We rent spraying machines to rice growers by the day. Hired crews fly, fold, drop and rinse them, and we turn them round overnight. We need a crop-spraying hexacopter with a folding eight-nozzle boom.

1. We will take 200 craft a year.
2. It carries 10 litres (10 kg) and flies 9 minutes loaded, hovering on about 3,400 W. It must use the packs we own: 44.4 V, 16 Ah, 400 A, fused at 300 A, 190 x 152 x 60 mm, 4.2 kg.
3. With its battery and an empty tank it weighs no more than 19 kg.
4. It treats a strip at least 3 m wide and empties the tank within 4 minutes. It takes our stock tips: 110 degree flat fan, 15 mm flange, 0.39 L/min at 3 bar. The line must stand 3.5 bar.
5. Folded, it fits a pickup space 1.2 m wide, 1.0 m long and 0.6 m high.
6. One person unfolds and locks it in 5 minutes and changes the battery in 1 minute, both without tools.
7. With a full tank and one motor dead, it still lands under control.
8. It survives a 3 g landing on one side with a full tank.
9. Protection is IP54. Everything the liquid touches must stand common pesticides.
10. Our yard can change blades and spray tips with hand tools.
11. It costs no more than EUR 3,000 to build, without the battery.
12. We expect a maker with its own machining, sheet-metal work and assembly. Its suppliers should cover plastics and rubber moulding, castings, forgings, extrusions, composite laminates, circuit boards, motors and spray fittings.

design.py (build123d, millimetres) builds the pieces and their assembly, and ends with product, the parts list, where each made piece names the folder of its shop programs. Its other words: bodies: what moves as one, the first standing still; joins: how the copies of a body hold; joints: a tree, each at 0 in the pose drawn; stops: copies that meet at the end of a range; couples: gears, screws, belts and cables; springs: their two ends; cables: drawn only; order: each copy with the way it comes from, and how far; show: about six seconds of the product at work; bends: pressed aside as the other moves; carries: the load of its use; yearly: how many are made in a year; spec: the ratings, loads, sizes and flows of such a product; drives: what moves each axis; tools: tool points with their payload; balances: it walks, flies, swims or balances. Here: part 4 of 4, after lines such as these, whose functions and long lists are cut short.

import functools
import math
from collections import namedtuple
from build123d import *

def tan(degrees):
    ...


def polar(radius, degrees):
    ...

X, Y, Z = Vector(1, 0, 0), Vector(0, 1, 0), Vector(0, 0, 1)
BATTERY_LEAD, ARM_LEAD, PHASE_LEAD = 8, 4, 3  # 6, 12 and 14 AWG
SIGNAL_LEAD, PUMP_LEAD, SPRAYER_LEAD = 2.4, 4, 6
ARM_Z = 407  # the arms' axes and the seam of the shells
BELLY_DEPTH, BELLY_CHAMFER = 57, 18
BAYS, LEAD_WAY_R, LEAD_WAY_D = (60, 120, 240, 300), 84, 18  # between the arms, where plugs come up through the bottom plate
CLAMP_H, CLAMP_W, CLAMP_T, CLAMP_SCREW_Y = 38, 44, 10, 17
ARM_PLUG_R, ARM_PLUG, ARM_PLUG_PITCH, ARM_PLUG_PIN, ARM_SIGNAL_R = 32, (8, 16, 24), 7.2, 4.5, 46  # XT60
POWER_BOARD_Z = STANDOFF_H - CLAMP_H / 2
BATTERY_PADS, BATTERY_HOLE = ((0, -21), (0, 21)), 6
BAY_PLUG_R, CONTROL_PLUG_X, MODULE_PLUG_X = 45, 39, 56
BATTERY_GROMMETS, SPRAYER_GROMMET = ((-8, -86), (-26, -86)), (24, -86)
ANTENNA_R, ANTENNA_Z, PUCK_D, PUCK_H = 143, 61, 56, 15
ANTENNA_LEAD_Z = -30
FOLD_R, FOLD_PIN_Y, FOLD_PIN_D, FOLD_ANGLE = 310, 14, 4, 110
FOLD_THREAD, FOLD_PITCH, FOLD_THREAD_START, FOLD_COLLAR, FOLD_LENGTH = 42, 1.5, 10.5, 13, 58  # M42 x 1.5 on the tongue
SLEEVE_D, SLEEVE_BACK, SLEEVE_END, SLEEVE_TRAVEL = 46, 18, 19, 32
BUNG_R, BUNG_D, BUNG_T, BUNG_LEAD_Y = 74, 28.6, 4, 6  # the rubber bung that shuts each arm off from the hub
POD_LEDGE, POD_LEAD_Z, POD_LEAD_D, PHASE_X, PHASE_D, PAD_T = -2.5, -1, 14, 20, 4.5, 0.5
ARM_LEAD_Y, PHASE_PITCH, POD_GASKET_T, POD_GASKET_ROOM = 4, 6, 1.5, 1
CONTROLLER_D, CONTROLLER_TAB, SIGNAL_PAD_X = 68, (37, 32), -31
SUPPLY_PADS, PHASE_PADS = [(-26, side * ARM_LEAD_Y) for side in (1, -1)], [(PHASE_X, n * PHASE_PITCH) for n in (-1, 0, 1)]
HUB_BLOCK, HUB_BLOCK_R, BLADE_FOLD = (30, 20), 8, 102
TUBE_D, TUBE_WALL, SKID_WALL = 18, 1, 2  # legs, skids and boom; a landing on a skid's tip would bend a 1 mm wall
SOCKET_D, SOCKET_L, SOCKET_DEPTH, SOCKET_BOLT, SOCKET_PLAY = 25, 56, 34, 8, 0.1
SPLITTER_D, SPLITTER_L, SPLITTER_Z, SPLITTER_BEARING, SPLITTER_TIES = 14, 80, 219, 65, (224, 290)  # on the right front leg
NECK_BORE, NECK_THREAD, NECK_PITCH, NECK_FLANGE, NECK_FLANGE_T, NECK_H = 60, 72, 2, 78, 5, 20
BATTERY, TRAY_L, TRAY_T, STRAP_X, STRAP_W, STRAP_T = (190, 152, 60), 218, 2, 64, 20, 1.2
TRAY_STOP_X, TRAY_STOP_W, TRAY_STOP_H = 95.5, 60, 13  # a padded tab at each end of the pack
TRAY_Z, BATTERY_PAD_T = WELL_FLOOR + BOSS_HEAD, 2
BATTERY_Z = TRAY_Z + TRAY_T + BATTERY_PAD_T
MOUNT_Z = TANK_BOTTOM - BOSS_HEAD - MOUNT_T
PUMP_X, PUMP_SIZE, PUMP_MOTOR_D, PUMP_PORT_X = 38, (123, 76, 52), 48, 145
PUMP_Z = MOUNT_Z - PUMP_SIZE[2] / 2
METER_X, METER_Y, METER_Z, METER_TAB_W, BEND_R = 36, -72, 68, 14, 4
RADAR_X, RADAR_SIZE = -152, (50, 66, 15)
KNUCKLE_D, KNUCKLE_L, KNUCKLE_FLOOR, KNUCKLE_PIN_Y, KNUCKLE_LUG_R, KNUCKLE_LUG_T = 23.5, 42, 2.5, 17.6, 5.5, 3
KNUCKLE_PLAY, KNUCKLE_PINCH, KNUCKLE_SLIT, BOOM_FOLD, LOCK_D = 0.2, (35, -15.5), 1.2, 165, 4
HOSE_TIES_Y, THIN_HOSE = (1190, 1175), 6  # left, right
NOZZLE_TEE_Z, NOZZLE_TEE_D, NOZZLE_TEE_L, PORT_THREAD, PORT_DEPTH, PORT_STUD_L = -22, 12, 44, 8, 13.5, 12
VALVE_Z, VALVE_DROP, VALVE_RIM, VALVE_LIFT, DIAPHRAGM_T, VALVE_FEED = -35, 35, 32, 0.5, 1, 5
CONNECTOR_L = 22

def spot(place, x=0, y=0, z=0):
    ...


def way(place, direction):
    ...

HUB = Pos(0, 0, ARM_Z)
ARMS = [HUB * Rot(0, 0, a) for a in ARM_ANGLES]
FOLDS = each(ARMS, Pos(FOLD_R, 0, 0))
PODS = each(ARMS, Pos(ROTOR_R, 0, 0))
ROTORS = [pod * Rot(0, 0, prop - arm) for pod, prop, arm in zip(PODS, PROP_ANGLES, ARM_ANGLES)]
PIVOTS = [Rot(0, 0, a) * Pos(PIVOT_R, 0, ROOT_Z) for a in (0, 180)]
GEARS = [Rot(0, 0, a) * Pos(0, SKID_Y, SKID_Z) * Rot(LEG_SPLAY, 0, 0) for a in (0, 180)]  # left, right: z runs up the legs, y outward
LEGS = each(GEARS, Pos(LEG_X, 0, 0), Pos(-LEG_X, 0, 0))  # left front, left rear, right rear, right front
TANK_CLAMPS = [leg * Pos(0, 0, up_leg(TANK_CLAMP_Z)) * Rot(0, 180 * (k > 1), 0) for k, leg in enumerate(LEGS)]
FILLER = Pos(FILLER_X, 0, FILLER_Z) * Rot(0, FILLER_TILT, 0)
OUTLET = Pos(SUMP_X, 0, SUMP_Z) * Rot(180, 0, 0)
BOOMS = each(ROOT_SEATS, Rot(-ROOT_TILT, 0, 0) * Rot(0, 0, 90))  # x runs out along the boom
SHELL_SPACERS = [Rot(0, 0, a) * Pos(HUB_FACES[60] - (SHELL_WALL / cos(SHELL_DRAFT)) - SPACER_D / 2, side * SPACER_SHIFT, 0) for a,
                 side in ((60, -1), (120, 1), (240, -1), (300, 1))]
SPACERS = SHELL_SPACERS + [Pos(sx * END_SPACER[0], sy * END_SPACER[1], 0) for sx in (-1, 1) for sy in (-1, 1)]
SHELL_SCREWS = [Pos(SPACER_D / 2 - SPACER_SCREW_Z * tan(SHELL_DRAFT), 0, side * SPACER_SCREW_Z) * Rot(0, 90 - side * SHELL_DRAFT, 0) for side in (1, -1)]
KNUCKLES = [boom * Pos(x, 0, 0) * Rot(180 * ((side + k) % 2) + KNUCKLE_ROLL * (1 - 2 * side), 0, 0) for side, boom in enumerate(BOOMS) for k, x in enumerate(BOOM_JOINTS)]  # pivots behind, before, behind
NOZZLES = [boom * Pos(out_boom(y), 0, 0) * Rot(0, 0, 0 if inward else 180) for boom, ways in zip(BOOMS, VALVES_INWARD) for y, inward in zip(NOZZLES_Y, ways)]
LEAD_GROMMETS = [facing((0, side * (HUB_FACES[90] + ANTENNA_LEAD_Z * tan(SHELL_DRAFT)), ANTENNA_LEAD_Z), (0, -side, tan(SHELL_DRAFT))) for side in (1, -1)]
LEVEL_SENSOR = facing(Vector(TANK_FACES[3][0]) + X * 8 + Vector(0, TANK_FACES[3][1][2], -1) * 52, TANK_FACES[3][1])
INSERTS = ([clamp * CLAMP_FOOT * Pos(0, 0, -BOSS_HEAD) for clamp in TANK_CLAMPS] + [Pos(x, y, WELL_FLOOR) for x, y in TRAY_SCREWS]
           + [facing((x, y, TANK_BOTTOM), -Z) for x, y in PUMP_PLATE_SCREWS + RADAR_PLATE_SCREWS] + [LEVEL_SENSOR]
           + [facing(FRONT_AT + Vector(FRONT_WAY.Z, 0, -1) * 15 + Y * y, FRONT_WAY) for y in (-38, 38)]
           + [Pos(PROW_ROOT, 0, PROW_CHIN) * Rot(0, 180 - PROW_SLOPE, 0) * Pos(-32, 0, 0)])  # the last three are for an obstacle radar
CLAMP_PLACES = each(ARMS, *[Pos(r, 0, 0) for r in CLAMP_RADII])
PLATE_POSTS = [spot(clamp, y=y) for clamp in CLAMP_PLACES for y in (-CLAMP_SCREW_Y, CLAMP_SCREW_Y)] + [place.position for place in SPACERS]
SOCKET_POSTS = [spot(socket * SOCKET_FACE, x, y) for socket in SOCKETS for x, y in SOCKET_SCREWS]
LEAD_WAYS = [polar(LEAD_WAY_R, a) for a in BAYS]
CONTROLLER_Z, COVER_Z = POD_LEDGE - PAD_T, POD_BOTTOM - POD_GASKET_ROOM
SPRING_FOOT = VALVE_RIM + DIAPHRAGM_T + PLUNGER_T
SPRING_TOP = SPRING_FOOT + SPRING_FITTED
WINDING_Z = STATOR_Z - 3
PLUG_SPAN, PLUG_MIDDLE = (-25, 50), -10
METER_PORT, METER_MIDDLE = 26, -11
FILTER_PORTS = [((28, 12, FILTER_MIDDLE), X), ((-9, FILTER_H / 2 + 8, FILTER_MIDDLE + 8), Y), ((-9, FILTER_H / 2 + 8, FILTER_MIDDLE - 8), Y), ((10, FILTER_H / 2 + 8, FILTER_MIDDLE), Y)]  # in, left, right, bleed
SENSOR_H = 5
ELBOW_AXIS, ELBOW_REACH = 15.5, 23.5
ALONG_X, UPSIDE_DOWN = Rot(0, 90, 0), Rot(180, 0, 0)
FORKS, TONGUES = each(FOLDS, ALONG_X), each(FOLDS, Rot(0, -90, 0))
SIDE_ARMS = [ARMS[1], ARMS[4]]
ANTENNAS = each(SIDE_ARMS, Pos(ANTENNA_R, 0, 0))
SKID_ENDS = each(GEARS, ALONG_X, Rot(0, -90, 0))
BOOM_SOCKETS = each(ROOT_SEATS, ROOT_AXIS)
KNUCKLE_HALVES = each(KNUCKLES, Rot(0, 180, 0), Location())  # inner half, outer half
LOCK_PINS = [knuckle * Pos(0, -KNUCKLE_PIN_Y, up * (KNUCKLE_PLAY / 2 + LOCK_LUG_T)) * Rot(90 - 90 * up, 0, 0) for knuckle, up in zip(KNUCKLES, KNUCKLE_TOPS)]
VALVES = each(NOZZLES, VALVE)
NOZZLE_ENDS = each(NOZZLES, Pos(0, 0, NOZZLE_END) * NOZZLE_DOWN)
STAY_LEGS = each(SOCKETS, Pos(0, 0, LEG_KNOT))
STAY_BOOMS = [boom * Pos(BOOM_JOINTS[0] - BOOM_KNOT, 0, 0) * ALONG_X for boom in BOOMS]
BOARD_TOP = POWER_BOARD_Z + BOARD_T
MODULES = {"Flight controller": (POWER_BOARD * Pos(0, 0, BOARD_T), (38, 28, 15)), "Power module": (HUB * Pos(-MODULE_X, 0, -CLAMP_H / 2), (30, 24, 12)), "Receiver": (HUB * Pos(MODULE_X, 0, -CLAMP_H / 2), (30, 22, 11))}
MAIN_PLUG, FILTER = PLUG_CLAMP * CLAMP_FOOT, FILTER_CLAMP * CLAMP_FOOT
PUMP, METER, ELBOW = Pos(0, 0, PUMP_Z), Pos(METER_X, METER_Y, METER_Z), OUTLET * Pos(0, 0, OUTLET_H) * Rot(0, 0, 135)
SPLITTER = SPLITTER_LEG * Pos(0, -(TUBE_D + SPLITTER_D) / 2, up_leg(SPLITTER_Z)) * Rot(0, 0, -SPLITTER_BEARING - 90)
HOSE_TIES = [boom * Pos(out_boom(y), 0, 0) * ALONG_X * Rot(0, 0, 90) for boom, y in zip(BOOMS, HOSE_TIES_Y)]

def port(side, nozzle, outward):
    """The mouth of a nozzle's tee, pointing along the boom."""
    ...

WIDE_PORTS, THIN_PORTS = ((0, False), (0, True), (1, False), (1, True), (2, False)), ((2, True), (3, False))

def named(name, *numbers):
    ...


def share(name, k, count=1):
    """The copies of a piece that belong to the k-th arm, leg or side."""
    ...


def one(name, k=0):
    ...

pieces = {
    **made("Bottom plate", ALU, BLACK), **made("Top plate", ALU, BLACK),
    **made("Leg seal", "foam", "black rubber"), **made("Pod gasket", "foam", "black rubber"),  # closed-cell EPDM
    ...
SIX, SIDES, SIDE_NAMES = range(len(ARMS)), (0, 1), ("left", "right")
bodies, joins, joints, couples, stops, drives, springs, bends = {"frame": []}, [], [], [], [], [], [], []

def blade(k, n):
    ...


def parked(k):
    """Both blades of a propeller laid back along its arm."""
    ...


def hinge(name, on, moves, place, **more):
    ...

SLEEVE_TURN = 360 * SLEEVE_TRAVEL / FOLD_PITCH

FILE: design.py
for k in SIX:
    arm, rotor, following = f"arm {k + 1}", f"rotor {k + 1}", (k + 1) % len(ARMS)
    bodies[arm] = [one(n, k) for n in ("Fold tongue", "Outer arm tube", "Motor pod", "Pod cap", "Thermal pad", "Motor controller", "Pod cover", "Lamp lens",
                                       "Motor base", "Stator core", "Stator winding")]
    bodies[arm] += [one(n, k) for n in ("Lead sleeve", "Pod gasket", "Pod key screw")] + share("Phase sleeve", k, 3) + share("Tongue screw", k, 2)
    bodies[arm] += share("Pod cap screw", k, 4) + share("Pod cover screw", k, 4) + share("Motor screw", k, 4) + share("Bearing outer ring", k, 2)
    bodies[f"sleeve {k + 1}"] = share("Lock sleeve", k)
    bodies[rotor] = [one(n, k) for n in ("Motor shaft", "Shaft circlip", "Wave washer", "Motor bell", "Magnet ring", "Propeller hub", "Propeller plate", "Hub centre screw")]
    bodies[rotor] += share("Bearing inner ring", k, 2) + share("Blade washer", k, 4)
    bodies[rotor] += [name for n in ("Hub screw", "Pivot screw", "Blade bush", "Blade spring") for name in share(n, k, 2)]
    joints.append(hinge(f"fold {k + 1}", "frame", arm, FOLDS[k] * Pos(0, FOLD_PIN_Y, 0), range=[0, FOLD_ANGLE],
                        holds_by=[one("Lock sleeve", k), one("Fold tongue", k)],
                        after={f"sleeve {k + 1}.turn": SLEEVE_TURN, f"sleeve {following + 1}.turn": SLEEVE_TURN, **parked(k), **parked(following),
                               f"fold {following + 1}": 85}))
    joints.append({**hinge(f"sleeve {k + 1}", "frame", f"sleeve {k + 1}", FORKS[k] * UPSIDE_DOWN, range=[0, SLEEVE_TRAVEL]), "type": "turn-slide"})
    couples.append({"follows": f"sleeve {k + 1}.slide", "drive": f"sleeve {k + 1}.turn", "ratio": FOLD_PITCH / 360, "between": [one("Lock sleeve", k), one("Fold tongue", k)]})
    joints.append(hinge(rotor, arm, rotor, PODS[k]))
    stops.append({"joint": f"fold {k + 1}", "at": FOLD_ANGLE, "between": [one("Fold tongue", k), one("Fold fork", k)]})
    drives.append({"joint": rotor, "by": [one("Stator core", k), one("Magnet ring", k)], "rated": 1.4, "peak": 3, "speed": 29400, "brake": False})
    for n, letter in enumerate("ab"):
        name = f"blade {k + 1}{letter}"
        bodies[name] = [blade(k, n)]
        joints.append(hinge(name, rotor, name, ROTORS[k] * PIVOTS[n], range=[-BLADE_FOLD, BLADE_FOLD],
                            holds_by=[one("Blade washer", 4 * k + 2 * n), blade(k, n)]))
        joins += [[one("Blade bush", 2 * k + n), one("Propeller hub", k), "press"], [one("Bearing outer ring", 2 * k + n), one("Motor base", k), "press"],
                  [one("Arm clamp", 2 * k + n), one("Inner arm tube", k), "clamp"]]
    joins += [[one(a, k), one(b, k), how] for a, b, how in (
        ("Fold fork", "Inner arm tube", "glue"), ("Fold tongue", "Outer arm tube", "glue"), ("Fold pin", "Fold fork", "press"),
        ("Arm seal", "Inner arm tube", "press"), ("Arm bung", "Inner arm tube", "press"), ("Lead sleeve", "Motor pod", "press"), ("Pod gasket", "Pod cover", "glue"),
        ("Pod cap", "Outer arm tube", "clamp"), ("Lamp lens", "Pod cover", "glue"), ("Stator core", "Motor base", "glue"),
        ("Magnet ring", "Motor bell", "glue"), ("Motor shaft", "Motor bell", "press"), ("Shaft circlip", "Motor shaft", "snap"))]
    joins += [[name, one("Motor base", k), "press"] for name in share("Phase sleeve", k, 3)] + [[one(name, k), "Power board-1", "solder"] for name in ("Arm plug", "Arm fuse")]


def boom_tube(side, k):
    return one("Boom root tube", side) if k == 0 else one("Boom tip tube", side) if k == 3 else one("Boom middle tube", 2 * side + k - 1)


def boom_body(side, k):
    return f"{SIDE_NAMES[side]} boom {k}" if k else "frame"


def port_fittings(side, k):
    """The fittings of a nozzle, inward and outward."""
    return [one("Hose connector 8", 5 * side + WIDE_PORTS.index(p)) if p in WIDE_PORTS
            else one("Hose connector 6", 2 * side + THIN_PORTS.index(p)) if p in THIN_PORTS else one("Port plug", side)
            for p in ((k, False), (k, True))]


def boom_halves(side, k):
    """The numbers of the knuckles on a section of the boom."""
    return [n for n in (6 * side + 2 * k - 1, 6 * side + 2 * k) if 6 * side <= n < 6 * side + 6]


def folded(side, folds):
    return {name: value for j in folds for name, value in ((f"{SIDE_NAMES[side]} lock {j + 1}", 12), (f"{SIDE_NAMES[side]} boom fold {j + 1}", BOOM_FOLD))}


for side in SIDES:
    for k in range(4):
        n, body = 4 * side + k, boom_body(side, k)
        bodies.setdefault(body, []).extend([boom_tube(side, k), *named("Boom knuckle", *boom_halves(side, k)), *named("Knuckle screw", *boom_halves(side, k)),
                                            *port_fittings(side, k)]
                                           + [one(part, n) for part in ("Nozzle body", "Nozzle screw", "Tip strainer", "Spray tip", "Nozzle cap",
                                                                        "Valve housing", "Valve spring", "Valve cap")])
        joins.append([one("Valve housing", n), one("Nozzle body", n), "weld"])
        joins += [[name, boom_tube(side, k), "clamp"] for name in named("Boom knuckle", *boom_halves(side, k)) + share("Nozzle body", n)]
        bodies[f"valve {n + 1}"] = [one("Valve plunger", n), one("Valve diaphragm", n)]
        joints.append({**hinge(f"valve {n + 1}", body, f"valve {n + 1}", VALVES[n], range=[0, VALVE_LIFT], holds_by="load"), "type": "slide"})
        springs.append({"copy": one("Valve spring", n), "from": [body, spot(VALVES[n], z=SPRING_TOP)],
                        "to": [f"valve {n + 1}", spot(VALVES[n], z=SPRING_FOOT)]})
        stops.append({"joint": f"valve {n + 1}", "at": VALVE_LIFT, "between": [one("Valve plunger", n), one("Valve cap", n)]})
        bends.append([one("Valve diaphragm", n), one("Valve cap", n)])
        if k < 3:
            n, lock = 3 * side + k, f"{SIDE_NAMES[side]} lock {k + 1}"
            bodies[body] += [one("Knuckle bolt", n), one("Knuckle nut", n), *share("Knuckle spring", n, 2)]
            bodies[lock] = share("Lock pin", n)
            joints.append(hinge(f"{SIDE_NAMES[side]} boom fold {k + 1}", body, boom_body(side, k + 1), KNUCKLES[n] * Pos(0, KNUCKLE_PIN_Y, 0),
                                range=[0, BOOM_FOLD],
                                holds_by=named("Boom knuckle", 2 * n, 2 * n + 1), after={**folded(side, range(2, k, -1)), lock: 12}))
            joints.append({**hinge(lock, body, lock, LOCK_PINS[n], range=[0, 12], comes_out=True), "type": "slide"})
            stops.append({"joint": f"{SIDE_NAMES[side]} boom fold {k + 1}", "at": BOOM_FOLD, "between": named("Boom knuckle", 2 * n + 1, 2 * n)})
    hose_tie = one(("Black hose tie", "White hose tie")[side])
    bodies[boom_body(side, 3)] += [one("Boom plug", side), hose_tie]
    joins.append([hose_tie, boom_tube(side, 3), "tie"])
    joins += [[one("Boom plug", side), boom_tube(side, 3), "press"], [one("Antenna clamp", side), one("Inner arm tube", 1 + 3 * side), "clamp"],
              [one("Antenna", side), one("Antenna stalk", side), "glue"], *[[one(name, side), "Belly pan-1", "snap"] for name in ("Battery grommet", "Lead grommet")],
              [one("Boom stay knot", side), one("Boom knuckle", 6 * side), "tie"], [one("Battery strap", side), "Battery-1", "tie"],
              [one("Battery strap", side), "Battery tray-1", "tie"]]
for k in range(len(LEGS)):
    joins += [[name, one("Leg", k), "clamp"] for name in share("Leg clamp", k) + share("Boom bar", k // 2, 2) + share("Tee half", k, 2)]
    joins += [[one(name, k), one("Skid", k // 2), "press"] for name in ("Skid foam", "Skid plug")] + [[one("Leg stay knot", k), one("Leg socket", k), "tie"]]
    joins += [[name, one("Skid foam", k), "tie"] for name in share("Foam tie", k, 3)] + [[one("Leg seal", k), one("Leg socket", k), "press"]]
for k in range(len(INSERTS)):
    joins += [[one("Insert boss", k), "Tank-1", "weld"], [one("Tank insert", k), one("Insert boss", k), "press"]]
joins += [[name, "Belly pan-1", "glue"] for name in share("End seam strip", 0, 2) + share("Side seam strip", 0, 4)]
joins += [["Vent valve-1", "Filler cap-1", "press"], ["Outlet strainer-1", "Outlet elbow-1", "press"]]
joins += [["Leg clamp-5", "Leg-3", "clamp"], ["Leg clamp-6", "Leg-1", "clamp"], ["Grommet-1", "Belly pan-1", "snap"],
          *[[tie, held, "tie"] for tie in share("Tube tie", 0, 2) for held in ("Leg-4", "Sprayer plug-1")],
          ["Filler neck-1", "Tank-1", "weld"], ["Outlet boss-1", "Tank-1", "weld"], ["Battery pad-1", "Battery tray-1", "glue"],
          *[[name, "Battery tray-1", "glue"] for name in share("Stop pad", 0, 2)], ["Cap gasket-1", "Filler cap-1", "press"],
          *[[name, "Bottom plate-1", "snap"] for name in share("Plate grommet", 0, len(LEAD_WAYS))],
          ["Flight controller-1", "Power board-1", "glue"], ["Power module-1", "Bottom plate-1", "glue"], ["Receiver-1", "Bottom plate-1", "glue"]]
bodies["pump rotor"], bodies["filler cap"] = ["Pump rotor-1"], ["Filler cap-1", "Cap gasket-1", "Vent valve-1"]
joints += [hinge("pump", "frame", "pump rotor", PUMP * Pos(PUMP_X, 0, 0) * ALONG_X),
           {**hinge("filler cap", "frame", "filler cap", FILLER, range=[0, 2520], comes_out=True), "type": "screw", "pitch": NECK_PITCH}]
drives.append({"joint": "pump", "by": ["Pump-1", "Pump rotor-1"], "rated": 0.19, "peak": 0.35, "speed": 18000, "brake": False})


# ---- Order of assembly
def put(names, place=Location(), direction=Z, travel=40):
    return {"put": [names] if isinstance(names, str) else names, "from": way(place, direction), "travel": travel}


def tied(*names):
    return {"put": list(names), "in_place": "tied"}


def group(name, first, *steps):
    return {"group": name, "steps": [{"put": [first]}, *steps]}


def motor_steps(k):
    pod = PODS[k]
    bearing = [[one("Bearing outer ring", 2 * k + n), one("Bearing inner ring", 2 * k + n)] for n in (0, 1)]
    return [group(f"bell {k + 1}", one("Motor bell", k), put(one("Motor shaft", k), pod, -Z), put(one("Magnet ring", k), pod, -Z)),
            group(f"cover {k + 1}", one("Pod cover", k), put(one("Lamp lens", k)), put(one("Pod gasket", k))),
            group(f"motor {k + 1}", one("Motor base", k), put(bearing[0], pod, -Z, 15), put(bearing[1], travel=15),
                  put([one("Stator core", k), one("Stator winding", k)]), put(one("Wave washer", k), travel=10),
                  put(f"@bell {k + 1}", travel=50), put(one("Shaft circlip", k), pod, -Z, 10)),
            group(f"pod {k + 1}", one("Motor pod", k), put(f"@motor {k + 1}"), put(share("Motor screw", k, 4), pod, -Z), put(share("Phase sleeve", k, 3), pod, -Z),
                  put(one("Lead sleeve", k), pod, -X, 10), put(one("Thermal pad", k), pod, -Z),
                  put(one("Motor controller", k), pod, -Z), put(f"@cover {k + 1}", pod, -Z), put(share("Pod cover screw", k, 4), pod, -Z))]


def arm_steps(k):
    arm = ARMS[k]
    antenna = [put(one("Antenna clamp", k // 3), arm, -X, 100)] if arm in SIDE_ARMS else []
    return [group(f"arm {k + 1}", one("Fold fork", k), put(one("Fold tongue", k), arm, X, 15), put(one("Fold pin", k)),
                  put(one("Sleeve O-ring", k), arm, -X, 50), put(one("Lock sleeve", k), arm, -X, 80),
                  put(one("Inner arm tube", k), arm, -X, 50), put(one("Outer arm tube", k), arm, X, 50),
                  *[put(one(name, 2 * k + n), place, X * (1 - 2 * n), 15) for name, place in (("Fork screw", FORKS[k]), ("Tongue screw", TONGUES[k]))
                    for n in (0, 1)],
                  *antenna, put(one("Arm seal", k), arm, -X, 100), put(f"@pod {k + 1}", arm, X, 50), put(one("Pod key screw", k), arm, -Z, 10),
                  put(one("Pod cap", k)), put(share("Pod cap screw", k, 4)), put(one("Arm bung", k), arm, -X, 30)),
            put(f"@arm {k + 1}", arm, X, 100), put(one("Arm key screw", k), arm, -Z, 15)]


def propeller_steps(k):
    washers = share("Blade washer", k, 4)
    stack = [f"@propeller hub {k + 1}", share("Hub screw", k, 2), washers[0::2], [blade(k, 0), blade(k, 1)], washers[1::2], share("Blade spring", k, 2),
             one("Propeller plate", k), share("Pivot screw", k, 2) + share("Hub centre screw", k)]
    return [group(f"propeller hub {k + 1}", one("Propeller hub", k), put(share("Blade bush", k, 2), direction=-Z, travel=25)),
            *[put(names, travel=25) for names in stack]]


def leg_steps(k):
    leg = LEGS[k]
    extra = {0: ([], ["Leg clamp-6"]), 2: (["Leg clamp-5"], [])}.get(k, ([], []))
    return [put(one("Leg", k), leg, -Z), put(one("Leg bolt", k), leg, X), put(one("Leg nut", k), leg, -X, 10),
            *[put(name, leg, -Z, 320) for name in extra[0] + share("Leg clamp", k) + extra[1]]]


def skid_steps(side):
    gear, legs = GEARS[side], (2 * side, 2 * side + 1)
    ends = [put(one(name, 2 * side + n), SKID_ENDS[2 * side + n], Z, travel) for name, travel in (("Skid foam", 180), ("Skid plug", 20)) for n in (0, 1)]
    return [group(f"skid {side + 1}", one("Skid", side), *ends, tied(*share("Foam tie", side, 6))),
            put(named("Tee half", *[2 * k for k in legs]), gear, -Y, 20), put(f"@skid {side + 1}", gear, Y),
            put(named("Tee half", *[2 * k + 1 for k in legs]), gear, Y, 20),
            put(share("Tee screw", side, 4) + share("Skid bolt", side, 2), gear, Y), put(share("Tee nut", side, 4) + share("Skid nut", side, 2), gear, -Y, 12)]


def bar_steps(side):
    gear, bars = GEARS[side], share("Boom bar", side, 2)
    return [group(f"boom root {side + 1}", one("Boom socket", side), put(bars, gear, -Y, 20), put(share("Boom socket screw", side, 4), gear, -Y, 20)),
            put(f"@boom root {side + 1}", gear, -Z, 90), *[put(named("Bar screw", 4 * side + n, 4 * side + n + 2), gear, X * (1 - 2 * n), 20) for n in (0, 1)]]


def nozzle_steps(side, k):
    n = 4 * side + k
    inward, outward = port_fittings(side, k)
    return [group(f"nozzle {n + 1}", one("Nozzle body", n), *[put(one(name, n), NOZZLE_ENDS[n], Z, 30) for name in ("Tip strainer", "Spray tip", "Nozzle cap")],
                  *[put(one(name, n), VALVES[n], Z, 25) for name in ("Valve housing", "Valve diaphragm", "Valve plunger", "Valve spring", "Valve cap")],
                  put(inward, BOOMS[side], -X, 12), put(outward, BOOMS[side], X, 12))]


def boom_steps(side):
    boom, steps = BOOMS[side], []
    for k in range(4):
        n, fold = 4 * side + k, 3 * side + k - 1
        fittings = [put(f"@nozzle {n + 1}", boom, X, 260), put(one("Nozzle screw", n), NOZZLES[n], -Y, 20)]
        for half in boom_halves(side, k):
            fittings += [put(one("Boom knuckle", half), KNUCKLE_HALVES[half], -X, 45), put(one("Knuckle screw", half), KNUCKLE_HALVES[half], Z, 20)]
        steps += nozzle_steps(side, k) + [group(f"boom {n + 1}", boom_tube(side, k), *fittings), put(f"@boom {n + 1}", boom, X)]
        steps += ([put(one("Knuckle bolt", fold), LOCK_PINS[fold], Z, 25),
                   *[put(name, LOCK_PINS[fold], -Z, 12) for name in share("Knuckle spring", fold, 2) + share("Knuckle nut", fold)],
                   put(one("Lock pin", fold), LOCK_PINS[fold], Z, 15)] if k else
                  [put(one("Boom bolt", side), BOOM_SOCKETS[side], X, 32), put(one("Boom nut", side), BOOM_SOCKETS[side], -X, 10)])
    return steps + [put(one("Boom plug", side), boom, X, 20)]


def every(name, count):
    return named(name, *range(count))


def shell_screws(lower):
    return [put(one(name, 2 * k + lower), spacer * SHELL_SCREWS[lower], Z, 15) for k, spacer in enumerate(SHELL_SPACERS)
            for name in ("Shell washer", "Shell screw")]


order = [{"put": ["Bottom plate-1"]}, put(every("Plate grommet", len(LEAD_WAYS)), travel=10),
         put(every("Arm clamp", len(CLAMP_PLACES)) + every("Hub spacer", len(SPACERS)) + every("Standoff", 4)),
         put(every("Bottom plate screw", len(PLATE_POSTS)) + every("Standoff screw", 4), direction=-Z, travel=15),
         group("power board", "Power board-1", put(every("Arm plug", len(ARMS)) + every("Arm fuse", len(ARMS)) + ["Flight controller-1"])), put("@power board", travel=50),
         put(every("Power board screw", 4), travel=50),
         put(["Power module-1", "Receiver-1"], travel=50), *[step for k in SIX for step in motor_steps(k) + arm_steps(k)],
         put(every("Arm clamp screw", len(CLAMP_PLACES))),
         group("belly", "Belly pan-1", put(["Grommet-1", *every("Battery grommet", 2)], direction=-Z, travel=10),
               *[put(one("Lead grommet", k), place, -Z, 10) for k, place in enumerate(LEAD_GROMMETS)]), put("@belly", direction=-Z, travel=70),
         *shell_screws(1),
         *[put(one(name, k), leg, -Z, 70) for name in ("Leg socket", "Leg seal") for k, leg in enumerate(LEGS)], put(every("Leg socket screw", len(SOCKET_POSTS)), travel=50),
         put("Top plate-1"), put(every("Top plate screw", len(PLATE_POSTS)), travel=15),
         *[put(one("Antenna clamp screw", side), ANTENNAS[side], Y, 20) for side in SIDES],
         *[step for k in range(len(LEGS)) for step in leg_steps(k)], put("Main plug-1", MAIN_PLUG, -Z, 20), put("Leg clamp screw-5", MAIN_PLUG, Z, 25),
         group("radar", "Radar plate-1", put("Height radar-1", direction=-Z), put(every("Radar screw", 2), travel=15)),
         group("cap", "Filler cap-1", put(["Cap gasket-1", "Vent valve-1"], FILLER, -Z, 25)),
         group("outlet", "Outlet elbow-1", put("Outlet strainer-1", ELBOW, -Z, 10)),
         *[group(f"boss {k + 1}", one("Insert boss", k), put(one("Tank insert", k), place, Z, 15)) for k, place in enumerate(INSERTS)],
         group("tank", "Tank-1", *[put(f"@boss {k + 1}", place, Z, 15) for k, place in enumerate(INSERTS)],
               put("Filler neck-1", FILLER, Z, 10), put("@cap", FILLER, Z, 20),
               put("Outlet boss-1", OUTLET, Z, 10), put("@outlet", OUTLET, Z, 35), put("Level sensor-1", LEVEL_SENSOR, Z, 15),
               put("Sensor screw-1", LEVEL_SENSOR, Z, 15),
               put("Battery tray-1"), put(every("Tray screw", 4)), put("Battery pad-1"), put(every("Stop pad", 2)),
               put("Pump plate-1", direction=-Z), put("@radar", direction=-Z), put(every("Mount screw", 6), direction=-Z, travel=15),
               put(["Pump-1", "Pump rotor-1"], direction=-Z, travel=60), put(every("Pump screw", 4), direction=-Z, travel=60),
               put("Flow meter-1", direction=-Y), put(every("Meter screw", 2), direction=-Y, travel=15)),
         put("@tank", direction=-Z, travel=320), *[put(one("Leg clamp screw", k), clamp, Y, 25) for k, clamp in enumerate(TANK_CLAMPS)],
         put("Line filter-1", FILTER, X, 60), put("Leg clamp screw-6", FILTER, Z, 25),
         *[step for side in SIDES for step in bar_steps(side) + skid_steps(side) + boom_steps(side)],
         put("Sprayer plug-1", SPLITTER, Y, 20),
         tied(*every("Tube tie", 2), *every("Leg stay knot", 4), *every("Boom stay knot", 2), "Black hose tie-1", "White hose tie-1"),
         # Every plug is mated on the power board from above, before the canopy goes on.
         put(every("End seam strip", 2) + every("Side seam strip", 4)), put("Canopy-1", travel=80), *shell_screws(0),
         put(every("Antenna stalk", 2), travel=15), put(every("Antenna", 2), travel=15),
         {"put": ["Battery-1"], "path": [[0, 0, TRAY_Z + TRAY_STOP_H + 1 - BATTERY_Z], [-290, 0, 0]]}, {"put": every("Battery strap", 2), "in_place": "threaded"},
         *[step for k in SIX for step in propeller_steps(k)]]


# ---- Cables, hoses and stays
def cable(d, finish, corners, bend=3.2):
    """Straight runs between corners, joined by bends of so many diameters' radius. A corner is a point, or (body, point)."""
    corners = [c if isinstance(c[0] if isinstance(c, tuple) else None, str) else ("frame", c) for c in corners]
    points = [Vector(p) for _, p in corners]
    ways = [(b - a).normalized() for a, b in zip(points, points[1:])]
    through = [[corners[0][0], points[0], ways[0]]]
    for (body, _), point, before, after in zip(corners[1:], points[1:], ways, ways[1:]):
        reach = bend * d * tan(before.get_angle(after) / 2)
        through += [[body, point - before * reach, before], [body, point + after * reach, after]] if reach > 0.5 else [[body, point, after]]
    through.append([corners[-1][0], points[-1], ways[-1]])
    return {"d": d, "finish": finish, "through": [p for p, q in zip(through, through[1:]) if (p[1] - q[1]).length > 0.5] + through[-1:]}


RED, DARK, YELLOW, CORD = "#c8281e rubber", "black rubber", "#e9b93a rubber", "#e0484c plastic"
UNDER_BOARD = ARM_Z + POWER_BOARD_Z
cables = []


def coil(arm, bearing):
    """Two loose turns in the inner tube, which give the 23 mm that the fold takes."""
    return [spot(arm, 108 + 19 * n, *polar(10, bearing + 90 * n)) for n in range(9)]


def down_arm(k, side):
    """A lead's way from the bung, round its coil and through the fold."""
    arm, y = ARMS[k], side * ARM_LEAD_Y
    return [spot(arm, BUNG_R + 16, side * BUNG_LEAD_Y, POD_LEAD_Z), *coil(arm, 270 + 90 * side), spot(arm, FOLD_R - 28, y, POD_LEAD_Z),
            (f"arm {k + 1}", spot(arm, FOLD_R + 28, y, POD_LEAD_Z))]


for k in SIX:
    arm, pod, body = ARMS[k], PODS[k], f"arm {k + 1}"
    plug_top, loop = BOARD_TOP + ARM_PLUG[2], 3.05 * ARM_LEAD
    for side, colour, pad_at in zip((1, -1), (RED, DARK), SUPPLY_PADS):
        y = side * ARM_LEAD_Y
        cables.append(cable(ARM_LEAD, colour, [spot(arm, ARM_PLUG_R, y, plug_top), spot(arm, ARM_PLUG_R, y, plug_top + loop),
                                               *[spot(arm, ARM_PLUG_R + 2 * loop, side * BUNG_LEAD_Y, z) for z in (plug_top + loop, POD_LEAD_Z)],
                                               *down_arm(k, side), (body, spot(pod, *pad_at, POD_LEAD_Z))], 3.05))
    cables.append(cable(SIGNAL_LEAD, "white rubber", [spot(arm, ARM_SIGNAL_R, 0, BOARD_TOP), spot(arm, ARM_SIGNAL_R, 0, POD_LEAD_Z), *down_arm(k, 0),
                                                      (body, spot(pod, SIGNAL_PAD_X - 8, 0, POD_LEAD_Z)),
                                                      (body, spot(pod, SIGNAL_PAD_X, 0, CONTROLLER_Z + SIGNAL_LEAD / 2))]))
    for pad_at in PHASE_PADS:
        cables.append(cable(PHASE_LEAD, DARK, [(body, spot(pod, *pad_at, z)) for z in (CONTROLLER_Z, WINDING_Z)]))

BELLY_RUN, GROMMET_RUN = ARM_Z + ANTENNA_LEAD_Z, ARM_Z - BELLY_DEPTH - 27  # under the bottom plate, and under the belly
for colour, side, (gx, gy), (px, py) in zip((RED, DARK), (-1, 1), BATTERY_GROMMETS, BATTERY_PADS):
    nose, tail = [spot(MAIN_PLUG, x, 6 * side, PLUG_MIDDLE) for x in PLUG_SPAN]
    cables.append(cable(BATTERY_LEAD, colour, [nose, (gx, nose.Y, nose.Z), (gx, gy, GROMMET_RUN), (gx, gy, BELLY_RUN), (px - 1, py - 6, BELLY_RUN),
                                               (px, py, UNDER_BOARD)], 3.05))
    start, loop = Vector(1.5 - BATTERY[0] / 2, -36, tail.Z), tail.X - 3.1 * BATTERY_LEAD
    cables.append(cable(BATTERY_LEAD, colour, [start, (loop, start.Y, tail.Z), (loop, tail.Y, tail.Z), tail], 3.05))


def up_bay(bearing, d):
    """A lead's way up through the bottom plate, and down into its socket on top of the power board."""
    over = ARM_Z + BOARD_TOP + 4 * d
    return [(*polar(r, bearing), z) for r, z in ((LEAD_WAY_R, over), (BAY_PLUG_R, over), (BAY_PLUG_R, ARM_Z + BOARD_TOP))]


for arm, bay in zip(SIDE_ARMS, BAYS[::2]):
    cables.append(cable(SIGNAL_LEAD, DARK, [spot(arm, ANTENNA_R + 9, -9, ANTENNA_Z), spot(arm, ANTENNA_R + 9, -9, 36), spot(arm, ANTENNA_R + 9, -21, 8),
                                            spot(arm, ANTENNA_R + 9, -21, ANTENNA_LEAD_Z),
                                            *[spot(HUB * LEAD_GROMMETS[bay > 180], z=z) for z in (-26, 10)], (*polar(LEAD_WAY_R, bay), BELLY_RUN),
                                            *up_bay(bay, SIGNAL_LEAD)]))
for name, x in (("Power module", -1), ("Receiver", 1)):
    place, size = MODULES[name]
    cables.append(cable(SIGNAL_LEAD, DARK, [spot(place, z=size[2]), spot(place, z=size[2] + 12), spot(HUB, MODULE_PLUG_X * x, 0, size[2] + 12 - CLAMP_H / 2),
                                    spot(HUB, MODULE_PLUG_X * x, 0, BOARD_TOP)]))
cables.append(cable(2, "grey rubber", [spot(HUB, MODULES["Flight controller"][1][0] / 2, 0, BOARD_TOP + 13), spot(HUB, CONTROL_PLUG_X, 0, BOARD_TOP + 13),
                                       spot(HUB, CONTROL_PLUG_X, 0, BOARD_TOP)]))
SENSOR_STARTS = (  # pump, flow meter, radar, level sensor
    (PUMP_LEAD, [(PUMP_X, -12, PUMP_Z + 12), (20, -12, PUMP_Z + 12), (20, -62, 106)]),
    (SIGNAL_LEAD, [spot(METER, -9, METER_MIDDLE, 10.7), (22, -88, 104)]),
    (SIGNAL_LEAD, [(RADAR_X + RADAR_SIZE[0] / 2, -24, MOUNT_Z - 8), (-108, -24, MOUNT_Z - 8), (-60, -72, 106), (10, -120, 110)]),
    (SIGNAL_LEAD, [LEVEL_SENSOR.position + X * 8 + way(LEVEL_SENSOR, Z) * z for z in (SENSOR_H, 17)] + [(27, 50, 110), (27, 10, 110), (14, -60, 112)]))
for (d, start), bearing in zip(SENSOR_STARTS, (-20, 70, 160, 250)):
    x, y = polar(3.2, bearing)
    cables.append(cable(d, DARK, start + [spot(SPLITTER, x + 10, y - 4, -46), spot(SPLITTER, x, y, -8), spot(SPLITTER, x, y, 0)]))
cables.append(cable(SPRAYER_LEAD, DARK, [*[spot(SPLITTER, z=SPLITTER_L + z) for z in (0, 12)], (*SPRAYER_GROMMET, GROMMET_RUN + 12), (*SPRAYER_GROMMET, BELLY_RUN - 16),
                                         (*polar(LEAD_WAY_R, BAYS[3]), BELLY_RUN + 2), *up_bay(BAYS[3], SPRAYER_LEAD)]))


def hose_end(side, k, outward, beyond=0):
    return boom_body(side, k), spot(port(side, k, outward), z=CONNECTOR_L + beyond)


ELBOW_MOUTH = [spot(ELBOW, ELBOW_REACH + x, 0, ELBOW_AXIS) for x in (0, 38)]
METER_ENDS = [spot(METER, x, METER_MIDDLE) for x in (-METER_PORT, -90, METER_PORT, 112)]
FILTER_ENDS = [[spot(FILTER, *(Vector(at) + along * reach)) for reach in (0, 28)] for at, along in FILTER_PORTS]
cables += [cable(8, YELLOW, [*ELBOW_MOUTH, (-92, METER_ENDS[1].Y, METER_Z), METER_ENDS[0]], 3),
           cable(8, YELLOW, [METER_ENDS[2], (PUMP_PORT_X, METER_ENDS[2].Y, 80), (PUMP_PORT_X, -PUMP_SIZE[1] / 2, PUMP_Z)]),
           cable(8, YELLOW, [(PUMP_PORT_X, PUMP_SIZE[1] / 2, PUMP_Z), (PUMP_PORT_X, FILTER_ENDS[0][0].Y, FILTER_ENDS[0][0].Z), FILTER_ENDS[0][0]]),
           cable(8, YELLOW, [FILTER_ENDS[1][0], FILTER_ENDS[1][1], (10, 170, 41), (0, 240, 41), hose_end(0, 0, False, 25), hose_end(0, 0, False)], 3),
           cable(8, YELLOW, [FILTER_ENDS[2][0], (67, 160, 42), (40, 60, 46), (0, -140, 44), (0, -240, 41), hose_end(1, 0, False, 25),
                             hose_end(1, 0, False)], 3),
           cable(6, YELLOW, [*FILTER_ENDS[3], (96, 182, 34), (84, 160, 4)], 3)]
for side in SIDES:
    tied_run = [(boom_body(side, 3), spot(HOSE_TIES[side], 0, -(TUBE_D + THIN_HOSE) / 2, z)) for z in (-18, 20)]
    for k, (d, finish, sag, run) in enumerate(((8, YELLOW, -3, []), (8, YELLOW, 24, []), (THIN_HOSE, DARK, 14, tied_run))):
        fold = KNUCKLES[3 * side + k]
        slack = spot(fold, 0, KNUCKLE_PIN_Y) + way(LOCK_PINS[3 * side + k], Z) * (NOZZLE_TEE_Z - sag)
        cables.append(cable(d, finish, [hose_end(side, k, True), hose_end(side, k, True, 12), (boom_body(side, k), slack), *run,
                                        hose_end(side, k + 1, False, 25), hose_end(side, k + 1, False)], 4))
    for leg in STAY_LEGS[2 * side:2 * side + 2]:
        cables.append(cable(3, CORD, [spot(leg, y=SOCKET_D / 2 + 3), STAY_BOOMS[side].position + way(BOOMS[side], Z) * (KNUCKLE_D / 2 + 3)]))

SPIN = {f"rotor {k + 1}": 1 - 2 * (k % 2) for k in SIX}  # anticlockwise from above, then clockwise
DRIP_VALVES = [f"valve {n + 1}" for n in range(len(NOZZLES))]
UNLOCKED = {f"sleeve {k + 1}.turn": SLEEVE_TURN for k in SIX}
PARKED = {name: value + 1440 * SPIN.get(name, 0) for k in SIX for name, value in parked(k).items()}
STOWED = {**folded(0, range(3)), **folded(1, range(3))}
product = {
    "name": "Crop-spraying hexacopter with an eight-nozzle boom",
    "yearly": 200,
    "pieces": pieces, "bodies": bodies, "joins": joins, "joints": joints, "couples": couples, "stops": stops, "drives": drives, "springs": springs, "bends": bends,
    "tools": [{"on": "Tank-1", "at": [0, 0, 200], "payload_kg": 10}],
    "balances": True,
    # Rails. 44.4 V from the 12S pack (400 A, fused at 300 A), through the main plug (the only disconnect) to the power board: 78 A in hover, 255 A at most.
    # A divider on that board gives the flight controller the pack's voltage, and each motor controller reports its current: they set the low-battery return.
    # Each rotor: a 60 A fuse on the power board, an XT60 plug (13 A in hover, 42 A peak), red and black leads and a signal lead (throttle, ground, telemetry) through its arm to the
    # motor controller, which holds the 42 A by its shunt and cuts back when hot; then three phase leads to the stator (47 A peak).
    # On each controller: 12 V for the gate drivers and lamps, 3.3 V for its processor. Pump: 44.4 V, 3.3 A peak, 5 A fused, with its pulse-width signal in the same lead.
    # 5 V 3 A from the power module (1 A fused on its input), by way of the power board: flight controller, receiver, both antennas, radar, flow meter, level sensor.
    # There are no brakes or encoders; the radio disarms the drives.
    "cables": cables,
    "order": order,
    "carries": [{"on": ["Tank-1"], "newtons": 100}],
    "show": [{"light": True, "seconds": 0.2}, {"move": dict.fromkeys(DRIP_VALVES, VALVE_LIFT), "seconds": 0.1},
             {"move": {**{name: 1440 * turn for name, turn in SPIN.items()}, "pump": 2160}, "seconds": 3, "steady": True},
             {"move": {**{name: value for name, value in PARKED.items() if name in SPIN}, **dict.fromkeys(DRIP_VALVES, 0), **UNLOCKED,
                       **{name: value for name, value in STOWED.items() if "lock" in name}}, "seconds": 0.6},
             {"move": {name: value for name, value in PARKED.items() if name not in SPIN}, "seconds": 0.7},
             {"move": {**{f"fold {k + 1}": FOLD_ANGLE for k in SIX}, **{name: value for name, value in STOWED.items() if "lock" not in name}}, "seconds": 2}],
    "spec": {"grams": 16600,
             "volts": 44.4, "watts": 3400, "run_hours": 0.15, "ip": 54,
             "loads": [{"on": "Motor pod-1", "newtons": 95, "way": [0, 0, 1]}, {"in": "Nozzle body-1", "bar": 3.5}],
             "flows": [{"of": "water", "bar": 3, "in": spot(port(0, 0, False), z=4), "out": spot(NOZZLE_ENDS[0], z=5), "open": {"valve 1": VALVE_LIFT},
                        "shut": {"valve 1": 0}}]}}
